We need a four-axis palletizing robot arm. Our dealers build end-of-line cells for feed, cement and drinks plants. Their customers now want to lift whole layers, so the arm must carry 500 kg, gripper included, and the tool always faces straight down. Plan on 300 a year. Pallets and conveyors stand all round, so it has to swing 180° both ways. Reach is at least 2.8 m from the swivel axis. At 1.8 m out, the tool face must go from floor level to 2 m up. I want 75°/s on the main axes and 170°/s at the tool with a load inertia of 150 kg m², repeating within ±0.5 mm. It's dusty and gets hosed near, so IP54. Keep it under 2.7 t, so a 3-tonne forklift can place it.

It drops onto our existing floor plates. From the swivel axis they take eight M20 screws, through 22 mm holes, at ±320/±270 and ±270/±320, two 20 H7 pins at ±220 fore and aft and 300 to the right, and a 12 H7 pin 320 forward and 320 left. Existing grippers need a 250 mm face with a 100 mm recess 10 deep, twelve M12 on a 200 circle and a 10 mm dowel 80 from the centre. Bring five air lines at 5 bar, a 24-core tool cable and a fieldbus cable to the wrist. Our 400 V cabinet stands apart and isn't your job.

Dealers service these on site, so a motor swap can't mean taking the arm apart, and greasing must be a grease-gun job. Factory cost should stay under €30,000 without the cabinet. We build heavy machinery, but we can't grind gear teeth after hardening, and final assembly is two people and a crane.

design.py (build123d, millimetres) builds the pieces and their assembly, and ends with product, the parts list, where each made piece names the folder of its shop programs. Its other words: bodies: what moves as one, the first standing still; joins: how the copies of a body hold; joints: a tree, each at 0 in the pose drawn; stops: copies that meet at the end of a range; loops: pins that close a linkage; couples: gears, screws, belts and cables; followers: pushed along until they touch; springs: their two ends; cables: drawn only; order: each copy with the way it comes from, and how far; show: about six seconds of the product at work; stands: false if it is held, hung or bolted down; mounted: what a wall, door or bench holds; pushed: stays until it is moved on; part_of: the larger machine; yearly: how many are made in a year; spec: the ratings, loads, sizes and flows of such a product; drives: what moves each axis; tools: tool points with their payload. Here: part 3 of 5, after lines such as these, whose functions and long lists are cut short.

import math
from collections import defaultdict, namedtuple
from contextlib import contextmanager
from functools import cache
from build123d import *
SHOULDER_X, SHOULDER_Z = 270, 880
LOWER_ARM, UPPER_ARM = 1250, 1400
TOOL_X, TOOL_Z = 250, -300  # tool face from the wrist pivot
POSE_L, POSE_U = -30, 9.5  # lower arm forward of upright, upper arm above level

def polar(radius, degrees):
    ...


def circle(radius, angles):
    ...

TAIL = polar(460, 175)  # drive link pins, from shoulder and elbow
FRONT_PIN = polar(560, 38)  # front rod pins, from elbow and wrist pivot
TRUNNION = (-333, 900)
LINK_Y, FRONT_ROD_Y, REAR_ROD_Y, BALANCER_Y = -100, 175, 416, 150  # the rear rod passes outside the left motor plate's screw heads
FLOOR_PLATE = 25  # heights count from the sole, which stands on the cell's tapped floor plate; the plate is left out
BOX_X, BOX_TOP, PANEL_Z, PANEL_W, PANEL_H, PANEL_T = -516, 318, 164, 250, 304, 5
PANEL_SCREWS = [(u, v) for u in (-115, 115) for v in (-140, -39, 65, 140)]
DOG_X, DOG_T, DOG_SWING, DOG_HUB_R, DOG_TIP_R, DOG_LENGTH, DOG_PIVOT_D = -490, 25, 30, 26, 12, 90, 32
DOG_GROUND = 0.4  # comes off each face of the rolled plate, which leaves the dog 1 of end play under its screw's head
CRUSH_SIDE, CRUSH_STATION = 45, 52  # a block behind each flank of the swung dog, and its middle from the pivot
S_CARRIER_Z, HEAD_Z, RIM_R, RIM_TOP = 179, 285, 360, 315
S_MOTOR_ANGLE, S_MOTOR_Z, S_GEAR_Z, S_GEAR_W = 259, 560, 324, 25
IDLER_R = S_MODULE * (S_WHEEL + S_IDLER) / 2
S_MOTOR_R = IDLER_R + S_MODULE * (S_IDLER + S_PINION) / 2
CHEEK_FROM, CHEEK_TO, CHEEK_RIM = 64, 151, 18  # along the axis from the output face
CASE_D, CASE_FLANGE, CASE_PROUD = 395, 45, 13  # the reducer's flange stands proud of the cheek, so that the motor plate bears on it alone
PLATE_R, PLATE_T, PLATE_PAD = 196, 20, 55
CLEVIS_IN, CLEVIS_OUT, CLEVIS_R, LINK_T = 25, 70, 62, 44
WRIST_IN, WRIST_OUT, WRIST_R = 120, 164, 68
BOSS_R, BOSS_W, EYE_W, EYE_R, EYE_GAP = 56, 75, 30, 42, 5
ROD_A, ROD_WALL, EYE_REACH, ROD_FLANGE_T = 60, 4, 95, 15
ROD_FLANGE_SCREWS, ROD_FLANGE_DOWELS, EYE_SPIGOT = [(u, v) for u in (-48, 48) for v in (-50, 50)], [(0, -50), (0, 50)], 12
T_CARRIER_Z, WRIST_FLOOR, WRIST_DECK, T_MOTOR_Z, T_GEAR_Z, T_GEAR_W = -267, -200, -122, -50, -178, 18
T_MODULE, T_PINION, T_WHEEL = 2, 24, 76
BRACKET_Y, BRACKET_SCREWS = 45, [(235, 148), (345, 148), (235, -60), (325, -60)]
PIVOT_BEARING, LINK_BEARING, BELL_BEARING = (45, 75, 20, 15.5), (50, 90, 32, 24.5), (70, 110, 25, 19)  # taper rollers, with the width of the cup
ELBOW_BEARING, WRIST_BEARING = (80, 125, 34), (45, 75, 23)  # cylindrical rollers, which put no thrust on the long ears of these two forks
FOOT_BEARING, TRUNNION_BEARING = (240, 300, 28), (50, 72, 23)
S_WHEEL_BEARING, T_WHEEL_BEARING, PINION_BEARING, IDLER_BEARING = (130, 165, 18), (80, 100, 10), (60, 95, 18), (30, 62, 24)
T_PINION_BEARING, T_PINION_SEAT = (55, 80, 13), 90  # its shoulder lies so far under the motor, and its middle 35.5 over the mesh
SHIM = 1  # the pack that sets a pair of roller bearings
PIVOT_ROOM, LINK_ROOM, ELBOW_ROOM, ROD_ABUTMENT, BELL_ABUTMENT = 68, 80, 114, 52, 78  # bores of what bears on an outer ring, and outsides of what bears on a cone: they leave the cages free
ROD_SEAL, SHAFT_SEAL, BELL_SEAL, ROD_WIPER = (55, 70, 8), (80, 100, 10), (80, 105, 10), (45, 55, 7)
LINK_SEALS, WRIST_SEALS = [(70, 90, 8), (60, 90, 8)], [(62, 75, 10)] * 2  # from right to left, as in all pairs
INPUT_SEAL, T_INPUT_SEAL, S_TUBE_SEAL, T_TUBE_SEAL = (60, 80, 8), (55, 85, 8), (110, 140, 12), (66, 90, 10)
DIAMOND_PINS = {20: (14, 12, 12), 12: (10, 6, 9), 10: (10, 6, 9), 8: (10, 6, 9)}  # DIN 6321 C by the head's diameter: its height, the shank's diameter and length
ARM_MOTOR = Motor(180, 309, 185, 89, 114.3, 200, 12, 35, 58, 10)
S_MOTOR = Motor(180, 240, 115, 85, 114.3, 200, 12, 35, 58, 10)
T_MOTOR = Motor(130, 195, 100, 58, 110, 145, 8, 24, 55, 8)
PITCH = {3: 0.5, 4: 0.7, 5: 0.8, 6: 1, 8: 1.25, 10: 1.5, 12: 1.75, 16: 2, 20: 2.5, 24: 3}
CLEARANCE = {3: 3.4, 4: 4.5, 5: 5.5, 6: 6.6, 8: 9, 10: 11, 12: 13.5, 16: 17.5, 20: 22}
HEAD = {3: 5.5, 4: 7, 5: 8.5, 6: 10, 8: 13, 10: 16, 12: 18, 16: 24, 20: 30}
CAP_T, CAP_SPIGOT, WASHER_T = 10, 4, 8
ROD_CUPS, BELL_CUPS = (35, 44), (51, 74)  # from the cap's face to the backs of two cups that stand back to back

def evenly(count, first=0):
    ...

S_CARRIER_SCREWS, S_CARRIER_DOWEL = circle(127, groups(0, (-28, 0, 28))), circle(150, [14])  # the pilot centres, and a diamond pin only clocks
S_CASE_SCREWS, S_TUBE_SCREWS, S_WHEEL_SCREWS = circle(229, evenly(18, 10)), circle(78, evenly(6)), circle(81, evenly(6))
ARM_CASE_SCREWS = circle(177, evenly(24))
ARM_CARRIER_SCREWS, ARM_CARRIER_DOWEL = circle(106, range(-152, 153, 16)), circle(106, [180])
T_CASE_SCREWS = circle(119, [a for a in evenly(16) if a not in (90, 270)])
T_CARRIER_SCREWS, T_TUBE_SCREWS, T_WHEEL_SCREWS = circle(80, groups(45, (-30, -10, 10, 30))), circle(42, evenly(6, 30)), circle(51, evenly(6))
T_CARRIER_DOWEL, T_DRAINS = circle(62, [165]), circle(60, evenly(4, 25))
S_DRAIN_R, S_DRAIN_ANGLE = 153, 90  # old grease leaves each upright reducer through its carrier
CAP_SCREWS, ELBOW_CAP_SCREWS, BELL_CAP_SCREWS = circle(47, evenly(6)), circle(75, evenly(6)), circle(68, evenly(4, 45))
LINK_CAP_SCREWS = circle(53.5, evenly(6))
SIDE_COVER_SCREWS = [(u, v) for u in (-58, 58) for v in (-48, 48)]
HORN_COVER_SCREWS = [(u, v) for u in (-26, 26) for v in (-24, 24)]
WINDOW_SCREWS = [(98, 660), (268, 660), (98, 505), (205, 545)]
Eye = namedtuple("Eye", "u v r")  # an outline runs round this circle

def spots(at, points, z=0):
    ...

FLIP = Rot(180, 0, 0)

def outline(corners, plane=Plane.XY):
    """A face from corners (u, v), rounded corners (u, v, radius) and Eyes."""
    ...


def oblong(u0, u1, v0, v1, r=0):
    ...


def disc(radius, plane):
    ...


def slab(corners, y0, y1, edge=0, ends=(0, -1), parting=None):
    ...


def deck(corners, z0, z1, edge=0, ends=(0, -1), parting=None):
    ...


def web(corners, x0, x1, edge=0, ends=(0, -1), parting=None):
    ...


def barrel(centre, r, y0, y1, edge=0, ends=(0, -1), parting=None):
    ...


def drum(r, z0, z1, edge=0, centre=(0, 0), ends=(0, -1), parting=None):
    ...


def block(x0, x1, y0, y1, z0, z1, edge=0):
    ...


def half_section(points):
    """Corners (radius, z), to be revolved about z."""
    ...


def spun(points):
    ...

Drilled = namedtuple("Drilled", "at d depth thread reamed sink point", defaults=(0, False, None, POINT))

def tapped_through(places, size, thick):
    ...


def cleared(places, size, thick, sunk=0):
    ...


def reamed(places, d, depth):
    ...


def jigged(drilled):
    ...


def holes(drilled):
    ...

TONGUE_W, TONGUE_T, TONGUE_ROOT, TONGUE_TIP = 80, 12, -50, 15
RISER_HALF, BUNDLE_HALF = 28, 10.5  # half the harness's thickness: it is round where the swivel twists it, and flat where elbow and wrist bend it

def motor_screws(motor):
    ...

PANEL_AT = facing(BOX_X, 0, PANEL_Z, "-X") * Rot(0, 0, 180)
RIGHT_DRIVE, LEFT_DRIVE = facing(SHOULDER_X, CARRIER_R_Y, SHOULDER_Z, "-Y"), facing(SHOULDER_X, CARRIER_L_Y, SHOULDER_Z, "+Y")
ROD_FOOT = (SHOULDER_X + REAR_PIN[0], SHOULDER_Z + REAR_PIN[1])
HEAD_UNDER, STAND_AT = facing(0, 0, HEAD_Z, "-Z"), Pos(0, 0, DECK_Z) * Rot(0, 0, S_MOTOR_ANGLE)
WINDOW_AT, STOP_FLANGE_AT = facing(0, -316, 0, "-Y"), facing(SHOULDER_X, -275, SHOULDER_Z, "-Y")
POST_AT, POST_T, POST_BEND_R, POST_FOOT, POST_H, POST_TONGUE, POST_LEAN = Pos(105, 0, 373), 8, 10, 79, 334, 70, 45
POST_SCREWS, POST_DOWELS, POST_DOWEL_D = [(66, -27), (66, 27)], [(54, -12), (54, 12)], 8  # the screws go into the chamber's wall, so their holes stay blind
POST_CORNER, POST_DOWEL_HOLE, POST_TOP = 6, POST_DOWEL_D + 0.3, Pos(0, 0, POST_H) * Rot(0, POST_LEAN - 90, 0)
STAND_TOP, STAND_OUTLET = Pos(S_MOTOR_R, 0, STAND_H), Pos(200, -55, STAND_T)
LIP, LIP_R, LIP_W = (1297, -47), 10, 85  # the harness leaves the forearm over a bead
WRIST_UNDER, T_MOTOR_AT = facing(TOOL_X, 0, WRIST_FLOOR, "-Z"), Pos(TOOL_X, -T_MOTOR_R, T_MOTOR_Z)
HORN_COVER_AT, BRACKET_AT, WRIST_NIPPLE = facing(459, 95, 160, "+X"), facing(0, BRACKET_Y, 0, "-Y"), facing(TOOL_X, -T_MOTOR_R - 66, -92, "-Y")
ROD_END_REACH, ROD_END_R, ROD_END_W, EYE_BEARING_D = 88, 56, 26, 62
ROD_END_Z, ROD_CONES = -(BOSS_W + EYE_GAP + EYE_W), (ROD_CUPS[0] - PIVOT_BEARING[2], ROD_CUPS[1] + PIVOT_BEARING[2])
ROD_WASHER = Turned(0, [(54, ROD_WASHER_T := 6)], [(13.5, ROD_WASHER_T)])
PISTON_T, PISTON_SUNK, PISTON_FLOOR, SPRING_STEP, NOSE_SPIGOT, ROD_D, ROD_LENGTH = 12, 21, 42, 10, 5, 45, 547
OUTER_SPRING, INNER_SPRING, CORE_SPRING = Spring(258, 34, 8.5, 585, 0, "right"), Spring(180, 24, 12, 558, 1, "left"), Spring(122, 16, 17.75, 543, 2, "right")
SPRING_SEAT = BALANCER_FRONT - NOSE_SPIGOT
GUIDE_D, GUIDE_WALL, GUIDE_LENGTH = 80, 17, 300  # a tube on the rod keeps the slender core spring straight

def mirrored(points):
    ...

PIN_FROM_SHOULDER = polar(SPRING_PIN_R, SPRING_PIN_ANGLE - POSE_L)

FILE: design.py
PIN_NOW = (SHOULDER_X + PIN_FROM_SHOULDER[0] - TRUNNION[0], SHOULDER_Z + PIN_FROM_SHOULDER[1] - TRUNNION[1])
BALANCER_SPAN = math.hypot(*PIN_NOW)
PISTON_Z = BALANCER_SPAN - ROD_END_REACH - ROD_LENGTH - PISTON_FLOOR


def seated(spring):
    """Where a spring stands on the piston and on the nose."""
    return PISTON_Z + PISTON_T + spring.steps * SPRING_STEP, SPRING_SEAT - spring.steps * SPRING_STEP


def fitted(spring):
    return seated(spring)[1] - seated(spring)[0]


def coil(spring):
    with BuildPart() as tube:
        revolve(half_section(oblong(spring.outer / 2 - spring.wire, spring.outer / 2, 0, fitted(spring))), Axis.Z)
    return tube.part


def make_outer_spring():
    return coil(OUTER_SPRING)


def make_inner_spring():
    return coil(INNER_SPRING)


def make_core_spring():
    return coil(CORE_SPRING)


def make_spring_guide():
    with BuildPart() as tube:
        revolve(half_section(oblong(GUIDE_D / 2 - GUIDE_WALL, GUIDE_D / 2, 0, GUIDE_LENGTH)), Axis.Z)
    return tube.part


# ================================================================ tube and sheet
REAR_TUBE = LOWER_ARM - 2 * EYE_REACH
FRONT_TUBE = (UPPER_ARM - 3 * ROD_FLANGE_T) / 2 - EYE_REACH
ROD_CORNER = 8
REAR_TUBE_VENTS, FRONT_TUBE_VENTS = ([Drilled(Pos(x - EYE_REACH, 0, ROD_A / 2), 6, ROD_WALL + 1) for x in stations] for stations in ((130, 625, 1120), (175, 525)))  # let the air out in welding


def rod_tube(length, vents):
    half = ROD_A / 2
    with BuildPart() as tube:
        extrude(outline(oblong(-half, half, -half, half, ROD_CORNER), Plane.YZ), length)
        extrude(outline(oblong(ROD_WALL - half, half - ROD_WALL, ROD_WALL - half, half - ROD_WALL, ROD_CORNER - ROD_WALL), Plane.YZ), length, mode=Mode.SUBTRACT)
        add(holes(vents), mode=Mode.SUBTRACT)
    return tube.part


def make_rear_rod_tube():
    return rod_tube(REAR_TUBE, REAR_TUBE_VENTS)


def make_front_rod_tube():
    return rod_tube(FRONT_TUBE, FRONT_TUBE_VENTS)


# corners: the outline; rounds: cut holes (u, v, diameter); windows: cut outlines; holes: drilled and tapped afterwards
Flat = namedtuple("Flat", "thick corners rounds windows holes", defaults=((), (), ()))


def screw_holes(points, size):
    return [(u, v, CLEARANCE[size]) for u, v in points]


def shifted(centre, points):
    return [(centre[0] + u, centre[1] + v) for u, v in points]


PANEL_AIR = [(-56, 75), (-14, 75), (28, 75), (-36, 42), (6, 42), (69, 75)]  # five air ports, and a spare one
PANEL_USER, PANEL_TUBE, PANEL_BOX, PANEL_MAIN = (-76, 9), (-76, -74), (-17, -26), (59, -46)
SOCKET_SCREWS, MAIN_SCREWS, BOX_SCREWS = [(-18, 18), (18, -18)], [(u, v) for u in (-30, 30) for v in (-48, 48)], [(-27, 35), (27, -35)]
PANEL_SPARES = [(u, v) for u in (-48, 48) for v in (-112, -125)]  # for the clamps of the cabinet's cable
BOARD_W, BOARD_H, BOARD_T, BOARD_HOLE, BOARD_SCREWS = 52, 56, 1.6, 25, [(u, v) for u in (-21, 21) for v in (-23, 23)]
BRACKET_AIR, BRACKET_USER, BRACKET_TUBE, BRACKET_LEADS = [(245, z) for z in range(-28, 93, 30)], (297, 100), (297, -12), [(345, 12), (345, 79)]
ON_PANEL = Pos(0, 0, PANEL_T)
CONNECTOR_PLATE = Flat(PANEL_T, oblong(-PANEL_W / 2, PANEL_W / 2, -PANEL_H / 2, PANEL_H / 2, 8), [*screw_holes(PANEL_SCREWS, 6), (*PANEL_USER, 34), (*PANEL_TUBE, 34), (*PANEL_BOX, 30), *((*p, 16.5) for p in PANEL_AIR)],
                       [oblong(PANEL_MAIN[0] - 22, PANEL_MAIN[0] + 22, PANEL_MAIN[1] - 42, PANEL_MAIN[1] + 42, 4)],
                       [*tapped_through(spots(ON_PANEL, shifted(PANEL_BOX, BOARD_SCREWS)), 3, PANEL_T), *tapped_through(spots(ON_PANEL, PANEL_SPARES), 5, PANEL_T),
                        *tapped_through(spots(ON_PANEL, shifted(PANEL_USER, SOCKET_SCREWS) + shifted(PANEL_TUBE, SOCKET_SCREWS) + shifted(PANEL_MAIN, MAIN_SCREWS) + shifted(PANEL_BOX, BOX_SCREWS)), 4, PANEL_T)])
WRIST_BRACKET = Flat(PANEL_T, [(218, -75, 6), (360, -75, 6), (360, 20, 20), (392, 80, 20), (392, 166, 12), (218, 166, 6)], [*screw_holes(BRACKET_SCREWS, 6), (*BRACKET_USER, 34), (*BRACKET_TUBE, 34), *((*p, 18) for p in BRACKET_LEADS), *((*p, 16.5) for p in BRACKET_AIR)], (),
                     tapped_through(spots(ON_PANEL, shifted(BRACKET_USER, SOCKET_SCREWS) + shifted(BRACKET_TUBE, SOCKET_SCREWS)), 4, PANEL_T))
COVER_T = 2
ACCESS_COVER = Flat(COVER_T, oblong(-70, 70, -60, 60, 14), screw_holes(SIDE_COVER_SCREWS, 6))
HORN_COVER = Flat(COVER_T, oblong(-36, 36, -34, 34, 8), screw_holes(HORN_COVER_SCREWS, 5))
JUNCTION, JUNCTION_SCREWS = (150, 590), [(-22, 44), (14, -44)]
JUNCTION_INLETS, GLAND_THREAD = {"U": [(-14, 16, 20), (20, 16, 16)], "S": [(-14, -20, 20), (20, -14, 16)]}, 10  # a gland (u, v, thread) for each motor's power and encoder cable
INLETS = [*JUNCTION_INLETS["U"], *JUNCTION_INLETS["S"]]
WINDOW_COVER = Flat(COVER_T, [(84, 490, 8), (176, 498, 20), (292, 628, 20), (292, 676, 8), (84, 676, 8)], [*screw_holes(WINDOW_SCREWS, 6), *screw_holes(shifted(JUNCTION, JUNCTION_SCREWS), 5), *((JUNCTION[0] + u, JUNCTION[1] + v, size + 0.5) for u, v, size in INLETS)])
ROD_FLANGE = Flat(ROD_FLANGE_T, oblong(-68, 68, -65, 65, 14), [*screw_holes(ROD_FLANGE_SCREWS, 12), (0, 0, 20)], (), reamed(spots(Pos(0, 0, ROD_FLANGE_T), ROD_FLANGE_DOWELS), 10, ROD_FLANGE_T + 3))
# The drive's peak torque leaves the stop elastic. In an overrun the lug turns the dog on into a block of soft aluminium, which yields at 145 kN and is upset to half its length. Block and dog are then renewed.
STOP_DOG = Flat(DOG_T - 2 * DOG_GROUND, [Eye(0, 0, DOG_HUB_R), Eye(DOG_LENGTH, 0, DOG_TIP_R)], [(0, 0, DOG_PIVOT_D + 0.5)])
CRUSH_BLOCK = Flat(DOG_T, oblong(-CRUSH_SIDE / 2, CRUSH_SIDE / 2, -CRUSH_SIDE / 2, CRUSH_SIDE / 2), holes=jigged(cleared([Pos(0, 0, DOG_T)], 8, DOG_T)))


def flat(spec):
    with BuildPart() as sheet:
        extrude(outline(spec.corners), spec.thick, dir=(0, 0, 1))
        for u, v, d in spec.rounds:
            with Locations((u, v, spec.thick)):
                Hole(d / 2)
        for window in spec.windows:
            extrude(outline(window), spec.thick, dir=(0, 0, 1), mode=Mode.SUBTRACT)
        if spec.holes:
            add(holes(spec.holes), mode=Mode.SUBTRACT)
    return sheet.part


def make_connector_plate():
    return flat(CONNECTOR_PLATE)


def make_harness_post():
    """A strip bent twice: foot, upright, and the tongue that the harness is tied to."""
    outer, knee = POST_BEND_R + POST_T, POST_H - POST_T * math.tan(math.radians(POST_LEAN / 2))
    end = [(p.X, p.Z) for p in ((POST_TOP * Pos(POST_TONGUE, 0, -depth)).position for depth in (0, POST_T))]
    with BuildPart() as post:
        add(slab([(POST_FOOT, 0), (0, 0, outer), (0, POST_H, outer), *end, (POST_T, knee, POST_BEND_R), (POST_T, POST_T, POST_BEND_R), (POST_FOOT, POST_T)], -TONGUE_W / 2, TONGUE_W / 2))
        fillet(post.edges().filter_by(lambda e: math.isclose(e.length, POST_T)), POST_CORNER)
        with Locations([(u, v, POST_T) for u, v in POST_SCREWS]):
            Hole(CLEARANCE[8] / 2, POST_T)
        with Locations([(u, v, POST_T) for u, v in POST_DOWELS]):
            Hole(POST_DOWEL_HOLE / 2, POST_T)
    return post.part


def make_wrist_bracket():
    return flat(WRIST_BRACKET)


def make_access_cover():
    return flat(ACCESS_COVER)


def make_horn_cover():
    return flat(HORN_COVER)


def make_window_cover():
    return flat(WINDOW_COVER)


def make_rod_flange():
    return flat(ROD_FLANGE)


def make_stop_dog():
    return flat(STOP_DOG)


def make_crush_block():
    return flat(CRUSH_BLOCK)


def make_encoder_board():
    """Joins the four encoder cables to one trunk: their supply by a fuse, their data and thermistors straight through. The cables come up through its middle"""
    return flat(Flat(BOARD_T, oblong(-BOARD_W / 2, BOARD_W / 2, -BOARD_H / 2, BOARD_H / 2), [(0, 0, BOARD_HOLE), *((u, v, 3.2) for u, v in BOARD_SCREWS)]))


# ================================================================ bought pieces
def revolved(points, *less):
    with BuildPart() as piece:
        revolve(half_section(points), Axis.Z)
        if less:
            add(list(less), mode=Mode.SUBTRACT)
    return piece.part


def hexagon(across, z0, z1):
    return deck(circle(across / math.sqrt(3), evenly(6)), z0, z1)


def threaded(places, size, depth):
    """The tapped holes of a bought part: what they take away, and their listing."""
    return ([Solid.make_cylinder(size / 2, depth).moved(at * FLIP) for at in places],
            [{"male": False, "d": size, "pitch": PITCH[size], "from": list(at.position), "to": list((at * Pos(0, 0, -depth)).position)} for at in places])


def male(size, length, pitch=None, at=Location()):
    return {"male": True, "d": size, "pitch": pitch or PITCH[size], "from": list(at.position), "to": list((at * Pos(0, 0, -length)).position)}


def make_cap_screw(size, length):
    """ISO 4762"""
    r, key = HEAD[size] / 2, {3: 2.5, 4: 3, 5: 4, 6: 5, 8: 6, 10: 8, 12: 10, 16: 14, 20: 17}[size]
    return revolved([(0, -length), (size / 2 - 0.5, -length), (size / 2, 0.5 - length), (size / 2, 0), (r, 0), (r, 0.9 * size), (r - 0.1 * size, size), (0, size)], hexagon(key, 0.45 * size, size))


def make_set_screw(size, length):
    return revolved([(0, -length), (size / 2 - 0.6, -length), (size / 2, 0.6 - length), (size / 2, 0), (0, 0)], hexagon(size / 2, -0.58 * size, 0))


def make_stud(size, length):
    return revolved(oblong(0, size / 2, -length, 0))


def make_nut(size, across, height):
    with BuildPart() as nut:
        add(hexagon(across, 0, height))
        Hole(size / 2)
    return nut.part


def make_breather():
    with BuildPart() as plug:
        revolve(half_section([(3, -12), (6, -12), (6, 0), (7, 0), (7, 7, 1), (0, 7), (0, 4), (3, 4)]), Axis.Z)
        add(hexagon(17, 0, 4) - drum(3, 0, 4))
    return plug.part


def make_ring(bore, outside, height):
    return revolved(oblong(bore / 2, outside / 2, 0, height))


def make_shim(bore, outside):
    return make_ring(bore + 0.2, outside - 0.2, SHIM)


def make_dowel(d, length):
    return revolved([(0, 0), (0.4 * d, 0), (d / 2, 0.1 * d), (d / 2, length - 0.1 * d), (0.4 * d, length), (0, length)])


def make_diamond_pin(d):
    """Its head is relieved along x, so that it bears only across that way."""
    height, shank, length = DIAMOND_PINS[d]
    r, tight = d / 2 - d / 1000, shank / 2 + 0.01
    half = [(0.375 * d, 0), (0.1 * d, 0.55 * d), (-0.1 * d, 0.55 * d)]
    with BuildPart() as pin:
        revolve(half_section([(0, 0), (r, 0), (r, height - d / 4), (0.425 * d, height), (0, height)]), Axis.Z)
        add(deck(half + [(-u, -v) for u, v in half], 0, height), mode=Mode.INTERSECT)
        revolve(half_section([(0, -length), (shank / 2 - 1, -length), (tight, 1 - length), (tight, 0), (0, 0)]), Axis.Z)
    return pin.part


def make_relief_valve():
    """Old grease and air lift its spring-loaded poppet."""
    with BuildPart() as valve:
        revolve(half_section([(1.5, -6), (3, -6), (3, 5), (1.5, 5), (1.5, 6), (0, 6), (0, 2), (1.5, 2)]), Axis.Z)
        add(hexagon(8, 0, 3) - drum(1.5, 0, 2))
    return valve.part


def make_gland(size, across, cable_d):
    r, bore = across / 2, cable_d / 2 + 0.1
    with BuildPart() as gland:
        revolve(half_section([(bore, -GLAND_THREAD), (size / 2, -GLAND_THREAD), (size / 2, 8), (r - 1, 8), (r - 1, 22, 3), (bore, 22)]), Axis.Z)
        add([hexagon(across, z0, z1) - drum(bore, z0, z1) for z0, z1 in ((0, 4), (8, 17))])
    return gland.part


def make_edge_guard():
    """Covers the bead over which the harness slides."""
    with BuildPart() as guard:
        add(make_ring(2 * LIP_R + 0.1, 2 * LIP_R + 4, LIP_W))
        add(deck([(0, 0), *circle(30, (25, -50, -125))], 0, LIP_W), mode=Mode.INTERSECT)
    return guard.part


def make_o_ring(bore, cord):
    with BuildPart() as ring:
        Torus((bore + cord) / 2, cord / 2)
    return ring.part


def make_nipple(size):
    with BuildPart() as nipple:
        revolve(half_section([(0, -6), (size / 2, -6), (size / 2, 0), (2.2, 0), (2.2, 6), (3.3, 7.5), (2.2, 10), (0, 10)]), Axis.Z)
        add(hexagon(size + 2, 0, 4))
    return nipple.part


def make_cable_bush(hole):
    r = hole / 2
    return revolved([(r - 2.5, -8), (r - 0.5, -8), (r, -7), (r, 0), (r + 2.5, 0), (r + 2.5, 2, 1), (r - 2.5, 2, 1)])


def make_earth_lug():
    with BuildPart() as lug:
        add(deck([Eye(0, 0, 6), Eye(0, 14, 2.5)], 0, 1))
        add(barrel((0, 3.8), 3.3, 12, 24))
        Hole(3.2)
    return lug.part


def make_cable_tie(half):
    """Drawn tight round a bundle and the tongue of its bridge."""
    with BuildPart() as tie:
        add(web(oblong(-TONGUE_W / 2 - 1.6, TONGUE_W / 2 + 1.6, -half - 1.6, half + TONGUE_T + 1.6, 4.6), -4.5, 4.5))
        add(block(-6, 6, 20, 31, -half - 8, -half - 1))
        add(web(oblong(-TONGUE_W / 2 - 0.1, TONGUE_W / 2 + 0.1, -half - 0.1, half + TONGUE_T + 0.1, 3.1), -9, 9), mode=Mode.SUBTRACT)
    return tie.part

def make_riser_tie(tongue):
    """Drawn tight round the round bundle and a tongue of this thickness."""
    loop = lambda off: [Eye(0, 0, RISER_HALF + off), *(Eye(way * TONGUE_W / 2, RISER_HALF + depth, off) for way, depth in ((1, 0), (1, tongue), (-1, tongue), (-1, 0)))]
    with BuildPart() as tie:
        add(web(loop(1.6), -4.5, 4.5))
        add(block(-6, 6, -5.5, 5.5, -RISER_HALF - 8, -RISER_HALF))
        add(web(loop(0.1), -9, 9), mode=Mode.SUBTRACT)
    return tie.part


def make_buffer(height):
    return revolved([(0, -11), (5, -11), (5, 0), (20, 0), (20, 3), (20 - height / 10, height, 4), (0, height)])


def make_shoulder_screw():
    r, top = DOG_PIVOT_D / 2, DOG_T + 20
    return revolved([(0, -28), (12, -28), (12, 0), (r, 0), (r, DOG_T + 0.25), (22.5, DOG_T + 0.25), (22.5, top, 2), (0, top)], hexagon(17, top - 11, top))


def make_seal(bore, outside, width):
    """A radial lip seal."""
    r, big = bore / 2, outside / 2
    return revolved([(r + 1.5, 0), (big, 0), (big, width), (big - 2, width), (big - 2, 2), (r + 3, 2), (r + 2.5, width - 1.5), (r, width - 1.5), (r, width - 2.5), (r + 1.5, 3)])


def make_wiper(bore, outside, width):
    r, big = bore / 2, outside / 2
    return revolved([(r + 1, 0), (big, 0), (big, width), (r + 3, width), (r + 3, 4), (r + 1, width), (r, width), (r, width - 1)])


def make_end_cover():
    """Rubber-cased cover, 40 x 7."""
    return revolved([(0, 5), (18, 5), (18, 0), (20, 0), (20, 7), (0, 7)])


def make_cup(bore, outside, width, cup):
    """Outer ring of a taper roller bearing; its back is z = 0."""
    r, big = bore / 2, outside / 2
    return revolved([(r + 0.64 * (big - r), 0), (big, 0), (big, cup), (r + 0.86 * (big - r), cup)])


def make_cone(bore, outside, width, cup):
    """Inner ring of a taper roller bearing with its row of rollers."""
    r, s = bore / 2, (outside - bore) / 2
    race = lambda f: (r + (0.64 + 0.22 * f) * s - 0.03, f * cup)
    return revolved([(r, 0), (r + 0.3 * s, 0), (r + 0.3 * s, 0.2 * cup), race(0.15), race(0.92), (r + 0.5 * s, (cup + width) / 2), (r + 0.5 * s, width), (r, width)])


def make_roller_race(bore, outside, width):
    """Outer ring of a full-complement cylindrical roller bearing; its one flange lies at z = 0."""
    r, s = bore / 2, (outside - bore) / 2
    return revolved([(r + 0.66 * s, 0), (r + s, 0), (r + s, width), (r + 0.8 * s, width), (r + 0.8 * s, 0.2 * width), (r + 0.66 * s, 0.2 * width)])


def make_roller_row(bore, outside, width):
    """Its inner ring, with the rollers between two flanges."""
    r, s = bore / 2, (outside - bore) / 2
    rib, race, near, far = r + 0.36 * s, r + 0.8 * s - 0.03, 0.2 * width + 0.05, 0.8 * width
    return revolved([(r, 0), (rib, 0), (rib, near), (race, near), (race, far), (rib, far), (rib, width), (r, width)])


def ball_row(bore, outside, width, play=0):
    return Solid.make_torus((bore + outside) / 4, min(0.15 * (outside - bore), 0.42 * width) + play).moved(Pos(0, 0, width / 2))


def make_outer_ring(bore, outside, width):
    return revolved(oblong(outside / 2 - 0.14 * (outside - bore), outside / 2, 0, width), ball_row(bore, outside, width, 0.03))


def make_inner_ring(bore, outside, width):
    """With its row of balls or rollers."""
    with BuildPart() as ring:
        revolve(half_section(oblong(bore / 2, bore / 2 + 0.14 * (outside - bore), 0, width)), Axis.Z)
        add(ball_row(bore, outside, width))
    return ring.part


def make_eye_bearing_ring():
    with BuildPart() as ring:
        Cylinder(EYE_BEARING_D / 2, 22)
        Sphere(26.53, mode=Mode.SUBTRACT)
    return ring.part


def make_eye_bearing_ball():
    with BuildPart() as ball:
        Sphere(26.5)
        add(block(-30, 30, -30, 30, -14, 14), mode=Mode.INTERSECT)
        Hole(20)
    return ball.part


# ---------------------------------------------------------------- servo motors: flange face z = 0, shaft down, sockets toward x
MOTOR_FLANGE_T, SOCKET_D, SOCKET_L = 18, 24, 10


def motor_outline(motor):
    a, notch = motor.side / 2 - 2, motor.pitch / 2 / math.sqrt(2) - HEAD[motor.screw] / 2 - 3
    quarter = [(a, notch, 4), (notch, notch, 9), (notch, a, 4)]
    return [(u * c - v * s, u * s + v * c, r) for c, s in ((1, 0), (0, 1), (-1, 0), (0, -1)) for u, v, r in quarter]


def sockets(motor):
    """The power and brake socket, and the encoder's: z points out of each."""
    return [Pos(motor.side / 2 + 4, 0, z) * Rot(0, 90, 0) for z in (motor.body - 38, motor.body + motor.brake / 2)]


def socket_boss(at):
    return [deck(oblong(-20, 20, -20, 20, 4), -17, 0).moved(at), drum(SOCKET_D / 2, 0, SOCKET_L).moved(at)]


def motor_bearing(motor):
    return motor.shaft + 5, motor.shaft + 37, 14


def make_motor_frame(motor):
    a, seat = motor.side / 2, motor_bearing(motor)[1] / 2
    with BuildPart() as frame:
        add(deck(oblong(-a, a, -a, a, 12), 0, MOTOR_FLANGE_T, 2))
        add(drum(motor.pilot / 2 - 0.02, -4, 0))
        add(deck(motor_outline(motor), MOTOR_FLANGE_T, motor.body))
        add([block(a - 4, a + 1, v - 3, v + 3, MOTOR_FLANGE_T, motor.body - 6).rotate(Axis.Z, turn) for turn in (90, 180, 270) for v in (-0.42 * a, 0, 0.42 * a)])  # cooling ribs
        add(socket_boss(sockets(motor)[0]))
        add(spun([(0, -4), (motor.shaft / 2 + 3, -4), (motor.shaft / 2 + 3, 4), (seat, 4), (seat, 18), (0.8 * a, 18), (0.8 * a, motor.body), (0, motor.body)]), mode=Mode.SUBTRACT)
        add(holes(cleared(spots(Pos(0, 0, MOTOR_FLANGE_T), motor_screws(motor)), motor.screw, MOTOR_FLANGE_T)), mode=Mode.SUBTRACT)
    return frame.part


def make_motor_stator(motor):
    """The laminated stack with its end windings."""
    a, z0, z1 = motor.side / 2, 21, motor.body - 3
    return revolved([(0.52 * a, z0 + 14), (0.56 * a, z0 + 14), (0.56 * a, z0, 5), (0.76 * a, z0, 5), (0.76 * a, z0 + 14), (0.8 * a, z0 + 14),
                     (0.8 * a, z1 - 14), (0.76 * a, z1 - 14), (0.76 * a, z1, 5), (0.56 * a, z1, 5), (0.56 * a, z1 - 14), (0.52 * a, z1 - 14)])


def make_motor_rotor(motor):
    """Shaft with its key, magnet rotor, brake disc and code disc."""
    a, r, journal, top = motor.side / 2, motor.shaft / 2, motor_bearing(motor)[0] / 2, motor.body + motor.brake
    core, lining = 0.52 * a - 0.8, motor.body + 24
    with BuildPart() as rotor:
        revolve(half_section([(0, -motor.shaft_length), (r - 1, -motor.shaft_length), (r, 1 - motor.shaft_length), (r, 0), (journal, 0), (journal, 18), (journal + 4, 18), (journal + 4, 35), (core, 35), (core, motor.body - 17),
                              (journal + 4, motor.body - 17), (journal + 4, motor.body), (journal, motor.body), (journal, lining), (0.62 * a, lining), (0.62 * a, lining + 6), (12, lining + 6), (12, top),
                              (5, top), (5, top + 12), (22, top + 12), (22, top + 14), (0, top + 14)]), Axis.Z)
        add(block(0, r + 3, 0.02 - motor.key / 2, motor.key / 2 - 0.02, -40, -10))
        add(threaded([Pos(0, 0, -motor.shaft_length) * FLIP], motor.screw, 28)[0], mode=Mode.SUBTRACT)
    return rotor.part


def make_motor_brake(motor):
    """Rear shield with the spring-applied brake: armature, springs and 24 V coil."""
    a, seat, z0, z1 = motor.side / 2, motor_bearing(motor)[1] / 2, motor.body, motor.body + motor.brake
    with BuildPart() as brake:
        add(deck(motor_outline(motor), z0, z0 + 16, 2, ends=(-1,)))
        add(deck([(*p, 14) for p in circle(0.94 * a, evenly(8, 22.5))], z0, z1, 6, ends=(-1,)))
        add(socket_boss(sockets(motor)[1]))
        add([drum(0.06 * a, z0 + 16, z0 + 22, 1, (u * 0.84 * a, v * 0.5 * a), ends=(-1,)) for u in (-1, 1) for v in (-1, 1)])  # heads of the tie bolts
        add(spun([(0, z0), (seat, z0), (seat, z0 + 14), (seat - 6, z0 + 14), (seat - 6, z0 + 23.7), (0.66 * a, z0 + 23.7), (0.66 * a, z0 + 30.3), (0.7 * a, z0 + 30.3), (0.7 * a, z0 + 31),
                  (15, z0 + 31), (15, z1), (0, z1)]), mode=Mode.SUBTRACT)
    return brake.part


def make_motor_encoder(motor):
    z0, z1, r = motor.body + motor.brake, motor.length, 0.29 * motor.side
    with BuildPart() as cover:
        revolve(half_section([(28, z0), (r + 4, z0), (r + 4, z0 + 8), (r, z0 + 8), (r - 3, z1, 6), (0, z1), (0, z0 + 17), (28, z0 + 17)]), Axis.Z)
        add([drum(6, z0, z0 + 7, 0, p) + drum(3.5, z0, z0 + 12, 0, p) for p in circle(r + 4, evenly(4, 45))])  # ears with their screws
    return cover.part


PLUG_H, PLUG_REACH = 28, 42


def make_plug():
    """Keyed angle plug with a coupling nut; the cable leaves along x."""
    with BuildPart() as plug:
        revolve(half_section([(SOCKET_D / 2, 0), (17, 0), (17, 13), (13, 14), (13, PLUG_H + 13, 6), (0, PLUG_H + 13), (0, SOCKET_L), (SOCKET_D / 2, SOCKET_L)]), Axis.Z)
        add(spun([(0, 0), (11, 0), (11, 24), (13, 24), (13, 36), (10, PLUG_REACH), (0, PLUG_REACH)]).moved(Pos(0, 0, PLUG_H) * Rot(0, 90, 0)))
    return plug.part


# ---------------------------------------------------------------- cycloidal reducers: output face z = 0, input side up
# case: its outside from the bottom up; posts: the angle of the first carrier post, 60 degrees from a crankshaft
Reducer = namedtuple("Reducer", "radius height bore cranks journal spur posts case case_screws case_face size sunk carrier_screws carrier_size groove")
ARM_REDUCER = Reducer(144, 125, 18.5, 77, 20, 60, 0, [(145, 12), (163.98, 12), (163.98, CHEEK_TO - CASE_FLANGE), (CASE_D / 2, CHEEK_TO - CASE_FLANGE), (CASE_D / 2, CHEEK_TO), (149.97, CHEEK_TO), (149.97, CHEEK_TO + 4)],
                      ARM_CASE_SCREWS, Pos(0, 0, CHEEK_TO), 12, 0, ARM_CARRIER_SCREWS, 16, (156, 160, CHEEK_TO - 2.4, CHEEK_TO + 1))
S_REDUCER = Reducer(170, 100, 70, 124, 18, 46, 0, [(171, 13), (215, 13, 3), (215, 56), (243, 56, 3), (243, 106), (204.97, 106), (204.97, 118)], S_CASE_SCREWS, Pos(0, 0, 56) * FLIP, 12, 0, S_CARRIER_SCREWS, 20, (210, 215.2, 102.8, 107))
T_REDUCER = Reducer(98, 62, 42, 70, 10, 25, 45, [(99, 7), (106, 7), (106, -1), (130, -1), (130, 67), (107.97, 67), (107.97, 79)], T_CASE_SCREWS, Pos(0, 0, -1) * FLIP, 10, 18, T_CARRIER_SCREWS, 10, (105.5, 109, 70, 74.2))
THROW = 2


def disc_levels(unit):
    z0, z1 = 0.37 * unit.height + 0.5, 0.75 * unit.height - 0.5
    return z0, (z0 + z1) / 2 + 0.25, (z1 - z0) / 2 - 0.25


def main_bearings(unit, play=0):
    return [Solid.make_torus(unit.radius, 0.09 * unit.height + play).moved(Pos(0, 0, f * unit.height)) for f in (0.25, 0.87)]


def crank_spots(unit):
    return circle(unit.cranks, evenly(3, unit.posts + 60))


def make_reducer_case(unit):
    """The pin case with the ball rows of its two main bearings."""
    r, h, top = unit.radius, unit.height, unit.case[-1][1]
    thick = CASE_FLANGE if unit is ARM_REDUCER else 50 if unit is S_REDUCER else 68
    with BuildPart() as case:
        revolve(half_section([*unit.case, (r + 3, top), (r + 3, h), (r + 1, h), (r + 1, 0.75 * h), (r + 5, 0.75 * h), (r + 5, 0.37 * h), (r + 1, 0.37 * h)]), Axis.Z)
        add(main_bearings(unit))
        revolve(half_section(oblong(*unit.groove)), Axis.Z, mode=Mode.SUBTRACT)
        add(holes(cleared(spots(unit.case_face, unit.case_screws), unit.size, thick - 1, unit.sunk)), mode=Mode.SUBTRACT)
    return case.part


def carrier_threads(unit):
    big = threaded(spots(FLIP, mirrored(unit.carrier_screws)), unit.carrier_size, round(0.37 * unit.height - 2))
    small = [threaded(spots(FLIP, S_TUBE_SCREWS), 6, 16)] if unit is S_REDUCER else [threaded(spots(FLIP, T_TUBE_SCREWS), 5, 14), threaded(spots(FLIP, mirrored(T_DRAINS)), 8, 23)] if unit is T_REDUCER else []
    return [[item for found in (big, *small) for item in found[k]] for k in (0, 1)]


S_TUBE_RING, T_TUBE_RING, DRAIN_RING = (120, 3), (69, 2), (11, 2)  # O-rings in the carriers' faces: bore and cord


def ring_groove(bore, cord):
    return spun(oblong(bore / 2 - 0.2 * cord, bore / 2 + 1.1 * cord, 0, 0.75 * cord))


def make_reducer_carrier(unit):
    """The hollow ones centre a guard tube in their mouth, and seal on its flange."""
    h, mouth = unit.height, 20 if unit is ARM_REDUCER else (T_TUBE_SEAL if unit is T_REDUCER else S_TUBE_SEAL)[0] / 2 + 0.05
    pin, reach, pins = (20, 16, ARM_CARRIER_DOWEL) if unit is ARM_REDUCER else (20, 16, S_CARRIER_DOWEL) if unit is S_REDUCER else (8, 17, T_CARRIER_DOWEL)
    with BuildPart() as carrier:
        revolve(half_section([(mouth, 0), (unit.radius - 1, 0), (unit.radius - 0.02, 1), (unit.radius - 0.02, 0.37 * h), (unit.bore + 0.1, 0.37 * h), (unit.bore + 0.1, 18), (mouth, 18)]), Axis.Z)
        revolve(half_section(oblong(unit.bore, unit.radius - 0.02, 0.75 * h, h)), Axis.Z)
        add([drum(unit.journal + 4, 0.36 * h, 0.76 * h, 0, p) for p in circle(unit.cranks, evenly(3, unit.posts))])
        add([*main_bearings(unit, 0.03), *(drum(unit.journal, 0.15 * h, h, 0, p) for p in crank_spots(unit))], mode=Mode.SUBTRACT)
        add([*carrier_threads(unit)[0], *(drum(pin / 2 + 0.01, 0, reach, 0, p) for p in pins)], mode=Mode.SUBTRACT)
        if unit is S_REDUCER:
            drain = Pos(*polar(S_DRAIN_R, S_DRAIN_ANGLE))
            add([ring_groove(*S_TUBE_RING), ring_groove(*DRAIN_RING).moved(drain), drum(4, 0, 0.4 * h).moved(drain)], mode=Mode.SUBTRACT)
        if unit is T_REDUCER:
            add(ring_groove(*T_TUBE_RING), mode=Mode.SUBTRACT)
    return carrier.part


def make_reducer_disc(unit):
    with BuildPart() as cycloid:
        extrude(disc(unit.radius + 4.5 - THROW, Plane.XY), disc_levels(unit)[2])
        Hole(unit.bore + THROW + 1)
        with Locations(*crank_spots(unit)):
            Hole(unit.journal + THROW + 2)
        with PolarLocations(unit.cranks, 3, unit.posts):
            Hole(unit.journal + THROW + 5)
    return cycloid.part


def make_reducer_crankshaft(unit):
    """With its two eccentrics and its spur gear."""
    low, high, thick = disc_levels(unit)
    with BuildPart() as shaft:
        add(drum(unit.journal, 0.15 * unit.height, unit.height + 4))
        add([drum(unit.journal + THROW + 2, z, z + thick, 0, (e, 0)) for z, e in ((low, THROW), (high, -THROW))])
        add(drum(unit.spur, unit.height + 3, unit.height + 14))
    return shaft.part


def make_input_gear():
    r, h, end = ARM_REDUCER.cranks - ARM_REDUCER.spur - 0.1, ARM_REDUCER.height, CHEEK_TO + PLATE_PAD - ARM_MOTOR.shaft_length
    shaft = ARM_MOTOR.shaft / 2
    return revolved([(6.75, h - 8), (r, h - 8), (r, h + 17), (30, h + 17), (30, end + 48), (28.5, end + 50), (shaft, end + 50), (shaft, end), (6.75, end)], block(0, 20.8, -5, 5, end + 10, end + 50))


def centre_shaft(unit):
    """Bore, flange radius and top, gear seat, bearing seat, and the gear's screws."""
    if unit is S_REDUCER:
        return 58, 92, S_GEAR_Z - S_CARRIER_Z, 70, S_WHEEL_BEARING, 355 - S_CARRIER_Z, threaded(spots(Pos(0, 0, S_GEAR_Z - S_CARRIER_Z), S_WHEEL_SCREWS), 8, 12)
    return 35, 58, T_GEAR_Z - T_CARRIER_Z, 42, T_WHEEL_BEARING, -152 - T_CARRIER_Z, threaded(spots(Pos(0, 0, T_GEAR_Z - T_CARRIER_Z), T_WHEEL_SCREWS), 6, 9)


def make_centre_shaft(unit):
    bore, flange, top, seat, bearing, shoulder, threads = centre_shaft(unit)
    h, gear, under = unit.height, unit.cranks - unit.spur - 0.1, top - (12 if unit is S_REDUCER else 9)
    return revolved([(bore, 0.78 * h), (unit.bore - 0.05, 0.78 * h), (unit.bore - 0.05, h + 2), (gear, h + 2), (gear, h + 15), (seat, h + 15), (seat, under), (flange, under), (flange, top), (seat, top),
                     (seat, shoulder), (bearing[0] / 2, shoulder), (bearing[0] / 2, shoulder + bearing[2]), (bore, shoulder + bearing[2])], *threads[0])


# ---------------------------------------------------------------- connectors
PORT_TAIL = 23


def make_air_port():
    with BuildPart() as port:
        revolve(half_section([(4, -PORT_TAIL), (6.5, -PORT_TAIL), (6.5, -15), (8, -15), (8, 0), (11, 0), (11, 16), (8, 16), (8, 6), (4, 6)]), Axis.Z)
        add(hexagon(24, 0, 6) - drum(4, 0, 6))
    return port.part


def make_round_socket(bore):
    """Square flange; bore 0 is the user's socket, else the entry of the fieldbus tube."""
    with BuildPart() as socket:
        add(deck(oblong(-23, 23, -23, 23, 5), 0, 4))
        add(drum(16.5, -14, 20, 1))
        add(drum(bore / 2, -14, 20) if bore else drum(14, 8, 20), mode=Mode.SUBTRACT)
        add(holes(cleared(spots(Pos(0, 0, 4), SOCKET_SCREWS), 4, 4)), mode=Mode.SUBTRACT)
    return socket.part


def make_main_socket():
    with BuildPart() as socket:
        add(deck(oblong(-36, 36, -54, 54, 6), 0, 4))
        add(deck(oblong(-25, 25, -44, 44, 5), 4, 30))
        add(deck(oblong(-21, 21, -41, 41, 4), -16, 0))
        add([block(-18, 18, v - 5.5, v + 5.5, 14, 30) for v in range(-35, 36, 14)], mode=Mode.SUBTRACT)  # six contact modules
        add([barrel((u, 18), 4, -5, 5) for u in (-27, 27)])  # latch pins
        add(holes(cleared(spots(Pos(0, 0, 4), MAIN_SCREWS), 4, 4)), mode=Mode.SUBTRACT)
    return socket.part


def make_board_lid():
    with BuildPart() as lid:
        add(deck(oblong(-33, 33, -41, 41, 6), 0, 30, 3, ends=(-1,)))
        add(deck(oblong(-30, 30, -31, 31, 3), 0, 27), mode=Mode.SUBTRACT)
        add(holes(cleared(spots(Pos(0, 0, 30), BOX_SCREWS), 4, 30, sunk=4)), mode=Mode.SUBTRACT)
    return lid.part


JUNCTION_D, JUNCTION_GLANDS = 54, [(-20, 30), (20, 30)]
JUNCTION_THREADS = threaded(spots(FLIP, mirrored(JUNCTION_SCREWS)), 5, 12)
INLET_THREADS = [{**male(size, GLAND_THREAD, 1.5, Pos(u, v) * FLIP), "male": False} for u, v, size in INLETS]


def make_junction_box():
    """Terminal box for the leads of the swivel and upper arm motors."""
    with BuildPart() as box:
        add(deck(oblong(-44, 46, -66, 58, 8), 0, JUNCTION_D, 4, ends=(-1,)))
        add([barrel((u, z), 12, -78, 70, 2) for u, z in JUNCTION_GLANDS])
        add([*JUNCTION_THREADS[0], *(drum(size / 2, 0, GLAND_THREAD, 0, (u, v)) for u, v, size in INLETS)], mode=Mode.SUBTRACT)
    return box.part


SOLE = Location()
LOWER = Pos(SHOULDER_X, 0, SHOULDER_Z) * Rot(0, POSE_L, 0)
CRANK = Pos(SHOULDER_X, 0, SHOULDER_Z) * Rot(0, -POSE_U, 0)


def point(frame, x=0, y=0, z=0):
    return (frame * Pos(x, y, z)).position


def above_floor(at):
    return list(Vector(at) + Vector(0, 0, FLOOR_PLATE))


def direction(frame, x=0, y=0, z=1):
    return point(frame, x, y, z) - frame.position


BELL = Pos(point(LOWER, z=LOWER_ARM))
UPPER = BELL * Rot(0, -POSE_U, 0)
WRIST = Pos(point(UPPER, UPPER_ARM))
TOOL = WRIST * Pos(TOOL_X, 0)
LINK = Pos(point(CRANK, TAIL[0], LINK_Y, TAIL[1])) * Rot(0, POSE_L, 0)
REAR_ROD = Pos(ROD_FOOT[0], REAR_ROD_Y, ROD_FOOT[1]) * Rot(0, POSE_L - 90, 0) * Rot(90, 0, 0)
FRONT_ROD = Pos(point(BELL, FRONT_PIN[0], FRONT_ROD_Y, FRONT_PIN[1])) * Rot(0, -POSE_U, 0) * Rot(90, 0, 0)
BALANCER = Pos(TRUNNION[0], BALANCER_Y, TRUNNION[1]) * Rot(0, 90 - math.degrees(math.atan2(PIN_NOW[1], PIN_NOW[0])), 0)
SWIVEL = Rot(0, 0, S_MOTOR_ANGLE)
ALONG_Y = Rot(-90, 0, 0)

# ================================================================ fitting: each call places copies, and notes their body and their step of assembly
# Loaded screws are class 12.9, and all are set with thread locker; caps, covers, plugs and the motor stand go on liquid gasket; neither is drawn
places, bodies, joins, bought = defaultdict(list), defaultdict(list), [], {}
benches = [[]]
UP = Vector(0, 0, 1)


def place(piece, body, at):
    places[piece].append(at)
    bodies[body].append(name := f"{piece}-{len(places[piece])}")
    return name


def step(names, way=None, travel=60):
    """way: the side that they come from, or a list of moves from their place outward."""
    rounded = lambda v: [round(c, 4) for c in v]
    how = {} if way is None else {"path": [rounded(move) for move in way]} if isinstance(way, list) else {"from": rounded(way), "travel": travel}
    benches[-1].append({"put": names, **how})


def put(piece, body, at, way=None, travel=60, pressed=None):
    name = place(piece, body, at)
    step([name], way, travel)
    joins.extend([[name, pressed, "press"]] if pressed else [])
    return name


@contextmanager
def aside(name, way=None, travel=60):
    benches.append([])
    yield
    steps = benches.pop()
    benches[-1].append({"group": name, "steps": steps})
    step(["@" + name], way, travel)


def by_window(at, length):
    """The way of a part that goes in through the window of the lower arm's foot."""
    out = direction(at) * (length + 5)
    return [out, point(LOWER) + direction(at) * (length / 2 + 6) - at.position - out, X * 400]


def from_outside(at, length):
    return [UP * (length + 5), Vector(at.position.X, at.position.Y)]


def screws(kind, size, length, body, ats, travel=None, by=None, **more):
    """kind: Painted screws are fitted before the robot is sprayed. by: gives each one's way, if it isn't straight."""
    piece = f"{kind} M{size}x{length}"
    bought[piece] = {"bought": f"ISO4762 M{size}x{length}", "finish": {"Painted screw": BLUE, "Bright screw": "zinc steel"}.get(kind, "blackened steel"), **more}
    names = [place(piece, body, at) for at in ats]
    for some, way in zip(([name] for name in names), (by(at, length) for at in ats)) if by else [(names, direction(ats[0]))]:
        step(some, way, travel or length + 30)
    return names


def dowels(d, length, body, ats, host):
    """Each is pressed into its host up to its middle, and clocks the next piece."""
    bought[piece := f"Dowel {d}x{length}"] = {"bought": f"ISO2338 {d}x{length}"}
    for at in ats:
        put(piece, body, at * Pos(0, 0, -length / 2), direction(at), length + 10, host)


def diamond_pin(d, body, at, centre, host, travel=40):
    """A pilot or a round dowel at centre places the next piece. This pin, relieved toward it, only clocks that piece, so the holes' distance may stray."""
    height, shank, length = DIAMOND_PINS[d]
    grams = round(0.0078 * (0.48 * d ** 2 * height + math.pi / 4 * shank ** 2 * length))
    bought[piece := f"Diamond pin {d}x{height}" if d < 20 else "Diamond pin"] = {"bought": f"flattened locating pin DIN 6321 C {d} x {height}, hardened", "finish": "steel", "material": "steel", "grams": grams}
    put(piece, body, Location(Plane(at.position, x_dir=centre.position - at.position, z_dir=direction(at))), direction(at), travel, host)


def dowel_and_diamond(d, length, body, ats, host):
    dowels(d, length, body, ats[:1], host)
    diamond_pin(d, body, ats[1], ats[0], host)


def ring_grams(size, density):
    return round(math.pi / 4 * (size[1] ** 2 - size[0] ** 2) * size[2] * density)


BEARINGS = {"Pivot": ("taper roller bearing 32009", PIVOT_BEARING), "Link": ("taper roller bearing 33210", LINK_BEARING), "Bell": ("taper roller bearing 32014", BELL_BEARING),
            "Elbow": ("cylindrical roller bearing NCF 3016, clearance C2", ELBOW_BEARING), "Wrist pivot": ("cylindrical roller bearing NCF 3009, clearance C2", WRIST_BEARING), "Wrist pinion": ("ball bearing 61911", T_PINION_BEARING),
            "Foot": ("ball bearing 61848", FOOT_BEARING), "Trunnion": ("sealed needle roller bearing NA4910-2RS", TRUNNION_BEARING), "Swivel gear": ("ball bearing 61826", S_WHEEL_BEARING),
            "Wrist gear": ("ball bearing 61816", T_WHEEL_BEARING), "Pinion": ("ball bearing 6012", PINION_BEARING), "Idler": ("double row ball bearing 3206", IDLER_BEARING)}


def bearing(kind, at, outer_body, inner_body, way, travel=90, housing=None, shaft=None):
    name, size = BEARINGS[kind]
    rings = []
    for ring, body, share, seat in (("outer", outer_body, 0.4, housing), ("inner", inner_body, 0.6, shaft)):
        bought[piece := f"{kind} bearing {ring} ring"] = {"bought": f"{name}, {size[0]} x {size[1]} x {size[2]}", "finish": "steel", "material": "bearing steel 100Cr6", "grams": round(share * ring_grams(size, 0.0058))}
        rings.append(place(piece, body, at))
        joins.extend([[rings[-1], seat, "press"]] if seat else [])
    step(rings, way, travel)


def seal(size, body, at, host, travel=70, inward=False):
    """Pressed into its host from the side that z of at points to. Its lip faces the grease: back that way, or inward."""
    rubber = "rubber FKM" if size in (INPUT_SEAL, T_INPUT_SEAL) else "rubber NBR"  # these run at the motors' speed
    bought[piece := "Lip seal {}x{}x{}".format(*size)] = {"bought": "radial shaft seal {} x {} x {}".format(*size), "finish": "black rubber", "material": rubber, "grams": ring_grams(size, 0.0013)}
    put(piece, body, down(at, -size[2]) * FLIP if inward else at, direction(at), travel, host)


def o_ring(bore, cord, body, at):
    bought[piece := f"O-ring {bore}x{cord}"] = {"bought": f"ORING {bore}x{cord}", "material": "rubber NBR"}
    put(piece, body, at, direction(at), 60)


def face_ring(bore, cord, body, at):
    """Laid in its groove under a carrier."""
    o_ring(bore, cord, body, at * Pos(0, 0, 0.375 * cord) * FLIP)


def stop_pads(body, ats):
    for at in ats:
        put("Stop pad", body, at, direction(at), 25)


def nipple(size, body, at):
    bought[piece := f"Grease nipple M{size}"] = {"bought": f"grease nipple DIN 71412 M{size}", "finish": BLUE if size == 6 else "zinc steel", "material": "steel", "grams": size - 4, "threads": [male(size, 6)]}
    put(piece, body, at, direction(at), 25)


def relief_valves(body, frame, vents):
    """Each greased bearing chamber of the linkage has one, so that a grease gun can't push its seals out."""
    for at in vents:
        put("Relief valve", body, frame * at, direction(frame * at), 12)


def grease_plug(body, at):
    """Shuts a gear chamber's outlet; it is taken out while grease is pumped in."""
    put("Grease plug", body, at, direction(at), 20)


def down(at, depth):
    return at * Pos(0, 0, -depth)


def shim(bore, outside, body, at, travel=30):
    bought[piece := f"Shim {bore}x{outside}"] = {"bought": f"laminated shim ring {bore} x {outside} x 1, peeled to suit", "finish": "steel", "material": "steel", "grams": ring_grams((bore, outside, SHIM), 0.0078)}
    put(piece, body, at, direction(at), travel)


def pivot_cap(piece, at, body, points=CAP_SCREWS):
    put(piece, body, at, direction(at), 30)
    screws("Painted screw", 6, 16, body, spots(at, points, CAP_T - 6))
    nipple(6, body, down(at, -CAP_T))


CLEVISES = {"Link pin": ("Link", CLEVIS_OUT - CLEVIS_IN, LINK_SEALS, LINK_ROOM, "Link cap", LINK_CAP_SCREWS), "Wrist pin": ("Wrist pivot", WRIST_OUT - WRIST_IN, WRIST_SEALS, PIVOT_ROOM, "Pivot cap", CAP_SCREWS)}


def clevis_sides(sides, faces, fork, fork_body, pin, pin_body):
    """The shim preloads taper rollers, and leaves cylindrical ones 0.1 of end play."""
    kind, lug, seals, room, lid, points = CLEVISES[pin.rpartition("-")[0]]
    for k in sides:
        seal(seals[k], fork_body, down(faces[k], lug - 0.5), fork)
        bearing(kind, down(faces[k], CAP_SPIGOT) * FLIP, fork_body, pin_body, direction(faces[k]), 50, shaft=None if kind == "Link" else pin)
    for k in sides:
        shim(room, BEARINGS[kind][1][1], fork_body, down(faces[k], CAP_SPIGOT))
        pivot_cap(lid, faces[k], fork_body, points)


def clevis_pivot(pin, faces, fork, fork_body, eye, eye_body, sides=(0, 1)):
    """A pin shrunk into the eye, and a roller bearing behind a seal and a cap in each lug."""
    reach = (faces[0].position - faces[1].position).length / 2
    name = put(pin, eye_body, down(faces[0], reach), direction(faces[0]), 2 * reach + 30, eye)
    clevis_sides(sides, faces, fork, fork_body, name, eye_body)


def end_washer(at, body):
    put("End washer", body, at, direction(at), 15)
    screws("Painted screw", 16, 35, body, [down(at, -WASHER_T)])


def rod_pivot(at, boss_body, rod_body):
    """Two taper roller bearings, back to back, carry a pin, on whose end the rod's eye is clamped. Their load centres are 42 apart, and the inner one takes 1.8 times the rod's force."""
    out = direction(at)
    pin = put("Rod pin", rod_body, at, out, 130)
    bearing("Pivot", down(at, ROD_CUPS[1]) * FLIP, boss_body, rod_body, out, shaft=pin)
    put("Rod spacer", rod_body, down(at, ROD_CUPS[1]), out)
    put("Rod cup spacer", boss_body, down(at, ROD_CUPS[1]), out)
    shim(PIVOT_BEARING[0], ROD_ABUTMENT, rod_body, down(at, ROD_CUPS[0] + SHIM), 50)
    bearing("Pivot", down(at, ROD_CUPS[0]), boss_body, rod_body, out, 50, shaft=pin)
    put("Rod washer", rod_body, down(at, ROD_CONES[0]), out, 30)
    screws("Screw", 12, 25, rod_body, [down(at, ROD_CONES[0] - ROD_WASHER_T)])
    pivot_cap("Rod cap", at, boss_body)
    end_washer(down(at, -ROD_END_Z) * FLIP, rod_body)


def rod_seal(at, boss, body):
    seal(ROD_SEAL, body, down(at, BOSS_W - 2), boss, 100)


MOTORS = {"Arm": ("AC servo motor 400 V 6 kW 24 A, 39 N m at 1500 rpm, peak 100 N m to 2200 rpm and 60 at 3200, with 24 V brake of 72 N m and batteryless absolute encoder", ARM_MOTOR, 33000),
          "Swivel": ("AC servo motor 400 V 4.4 kW 15 A, 24 N m at 1750 rpm, peak 75 N m to 2200 rpm and 45 at 3200, with 24 V brake of 43 N m and batteryless absolute encoder", S_MOTOR, 23000),
          "Wrist": ("AC servo motor 400 V 2 kW 7 A, 9.5 N m at 2000 rpm, peak 30 N m to 2800 rpm and 17 at 4000, with 24 V brake of 12 N m and batteryless absolute encoder", T_MOTOR, 10000)}


def motor(kind, at, body, rotor_body, rotor_turn=0, way=None, travel=90):
    name, size, grams = MOTORS[kind]
    socket = lambda k: [male(SOCKET_D, SOCKET_L, 1.5, down(sockets(size)[k], -SOCKET_L))]
    parts = [("frame", body, [at], 0.22, "black paint", socket(0)), ("stator", body, [at], 0.23, "copper", []), ("brake", body, [at], 0.28, "black paint", socket(1)), ("encoder", body, [at], 0.02, "black plastic", []),
             ("bearing", body, [down(at, -4), down(at, -size.body)], 0.01, "steel", []),
             ("rotor", rotor_body, [at * Rot(0, 0, rotor_turn)], 0.23, "steel", threaded([down(SOLE, size.shaft_length) * FLIP], size.screw, 28)[1])]
    names = []
    for part, on, ats, share, finish, threads in parts:
        bought[piece := f"{kind} motor {part}"] = {"bought": name, "finish": finish, "material": "steel", "grams": round(share * grams), "threads": threads}
        names += [place(piece, on, a) for a in ats]
    step(names, way, travel)


def motor_screws_on(kind, at, body):
    size = MOTORS[kind][1]
    screws("Bright screw", size.screw, 40 if size.screw == 12 else 30, body, spots(at, motor_screws(size), MOTOR_FLANGE_T))


def plugs(kind, at, body, turn):
    """The two plugs of a motor; gives the places where their cables leave."""
    piece = "Wrist motor plug" if kind == "Wrist" else "Motor plug"
    bought[piece] = {"bought": "keyed angle plug M24, 40 A", "finish": "light grey plastic" if kind == "Wrist" else "black paint", "material": "aluminium", "grams": 110,
                     "threads": [{**male(SOCKET_D, SOCKET_L, 1.5, Pos(0, 0, SOCKET_L)), "male": False}]}
    ats = [at * socket * Rot(0, 0, turn) for socket in sockets(MOTORS[kind][1])]
    for a in ats:
        put(piece, body, a, direction(a), 14)
    return [a * Pos(PLUG_REACH, 0, PLUG_H) for a in ats]


REDUCERS = {"Arm": ("cycloidal reducer, 7000 N m, ratio 225", ARM_REDUCER, 102000), "Swivel": ("hollow cycloidal reducer, 4900 N m, ratio 37.34", S_REDUCER, 120000), "Wrist": ("hollow cycloidal reducer, 980 N m, ratio 36.75", T_REDUCER, 24000)}

def reducer(kind, at, case_body, carrier_body, input_body, carrier_at=None, input_turn=0, way=None, travel=200):
    name, unit, grams = REDUCERS[kind]
    carrier_at, (low, high, _) = carrier_at or at, disc_levels(unit)
    parts = [("case", case_body, [at], 0.457 if kind == "Arm" else 0.42, BLUE, []), ("carrier", carrier_body, [carrier_at], 0.32, "steel", carrier_threads(unit)[1]),
             ("disc", carrier_body, [carrier_at * Pos(THROW, 0, low), carrier_at * Pos(-THROW, 0, high)], 0.085, "steel", []), ("crankshaft", carrier_body, spots(carrier_at, crank_spots(unit)), 0.015, "steel", []),
             ("input", input_body, [at * Rot(0, 0, input_turn)], 0.008 if kind == "Arm" else 0.045, "steel", [] if kind == "Arm" else centre_shaft(unit)[-1][1])]
    names = []
    for part, on, ats, share, finish, threads in parts:
        bought[piece := f"{kind} reducer {part}"] = {"bought": name, "finish": finish, "material": "alloy steel 42CrMo4", "grams": round(share * grams), "threads": threads}
        names += [place(piece, on, a) for a in ats]
    step(names, way, travel)


def cover(piece, body, at, points, size=6, length=10, thick=COVER_T, kind="Painted screw", travel=25):
    put(piece, body, at, direction(at), travel)
    screws(kind, size, length, body, spots(at, points, thick))


def elbow_lid(piece, at):
    """Its shim leaves 0.1 of end play."""
    shim(ELBOW_ROOM, ELBOW_BEARING[1], "lower arm", down(at, CAP_SPIGOT), 160)
    cover(piece, "lower arm", at, ELBOW_CAP_SCREWS, 8, 16, 4, travel=160)


def fittings(at, body, air, user, tube):
    for a in spots(at, air):
        put("Air port", body, a, direction(at), 30)
        put("Port nut", body, down(a, PANEL_T) * FLIP, -direction(at), 25)
    for piece, centre in (("User socket", user), ("Tube entry", tube)):
        cover(piece, body, at * Pos(*centre), SOCKET_SCREWS, 4, 10, 4, "Bright screw")


BLUE = "#0a6cc0 paint"
X, Y = Vector(1, 0, 0), Vector(0, 1, 0)
SPRINGS = {"Outer spring": OUTER_SPRING, "Inner spring": INNER_SPRING, "Core spring": CORE_SPRING}
S_DRIVE, T_DRIVE = Pos(0, 0, S_CARRIER_Z), TOOL * Pos(0, 0, T_CARRIER_Z)
IDLER_AT, S_PINION_AT = SWIVEL * Pos(IDLER_R, 0), SWIVEL * Pos(S_MOTOR_R, 0) * Rot(0, 0, 180)
S_MOTOR_AT, T_MOTOR_PLACE = STAND_AT * STAND_TOP, WRIST * T_MOTOR_AT
T_PINION_TURN = 90 + 180 / T_PINION
ARM_MOTORS = [at * Pos(0, 0, CHEEK_TO + PLATE_PAD) * Rot(0, 0, turn) for at, turn in ((RIGHT_DRIVE, -90), (LEFT_DRIVE, 90))]
PANEL, BRACKET, JUNCTION_AT = PANEL_AT * ON_PANEL, WRIST * BRACKET_AT * ON_PANEL, WINDOW_AT * Pos(*JUNCTION, COVER_T)
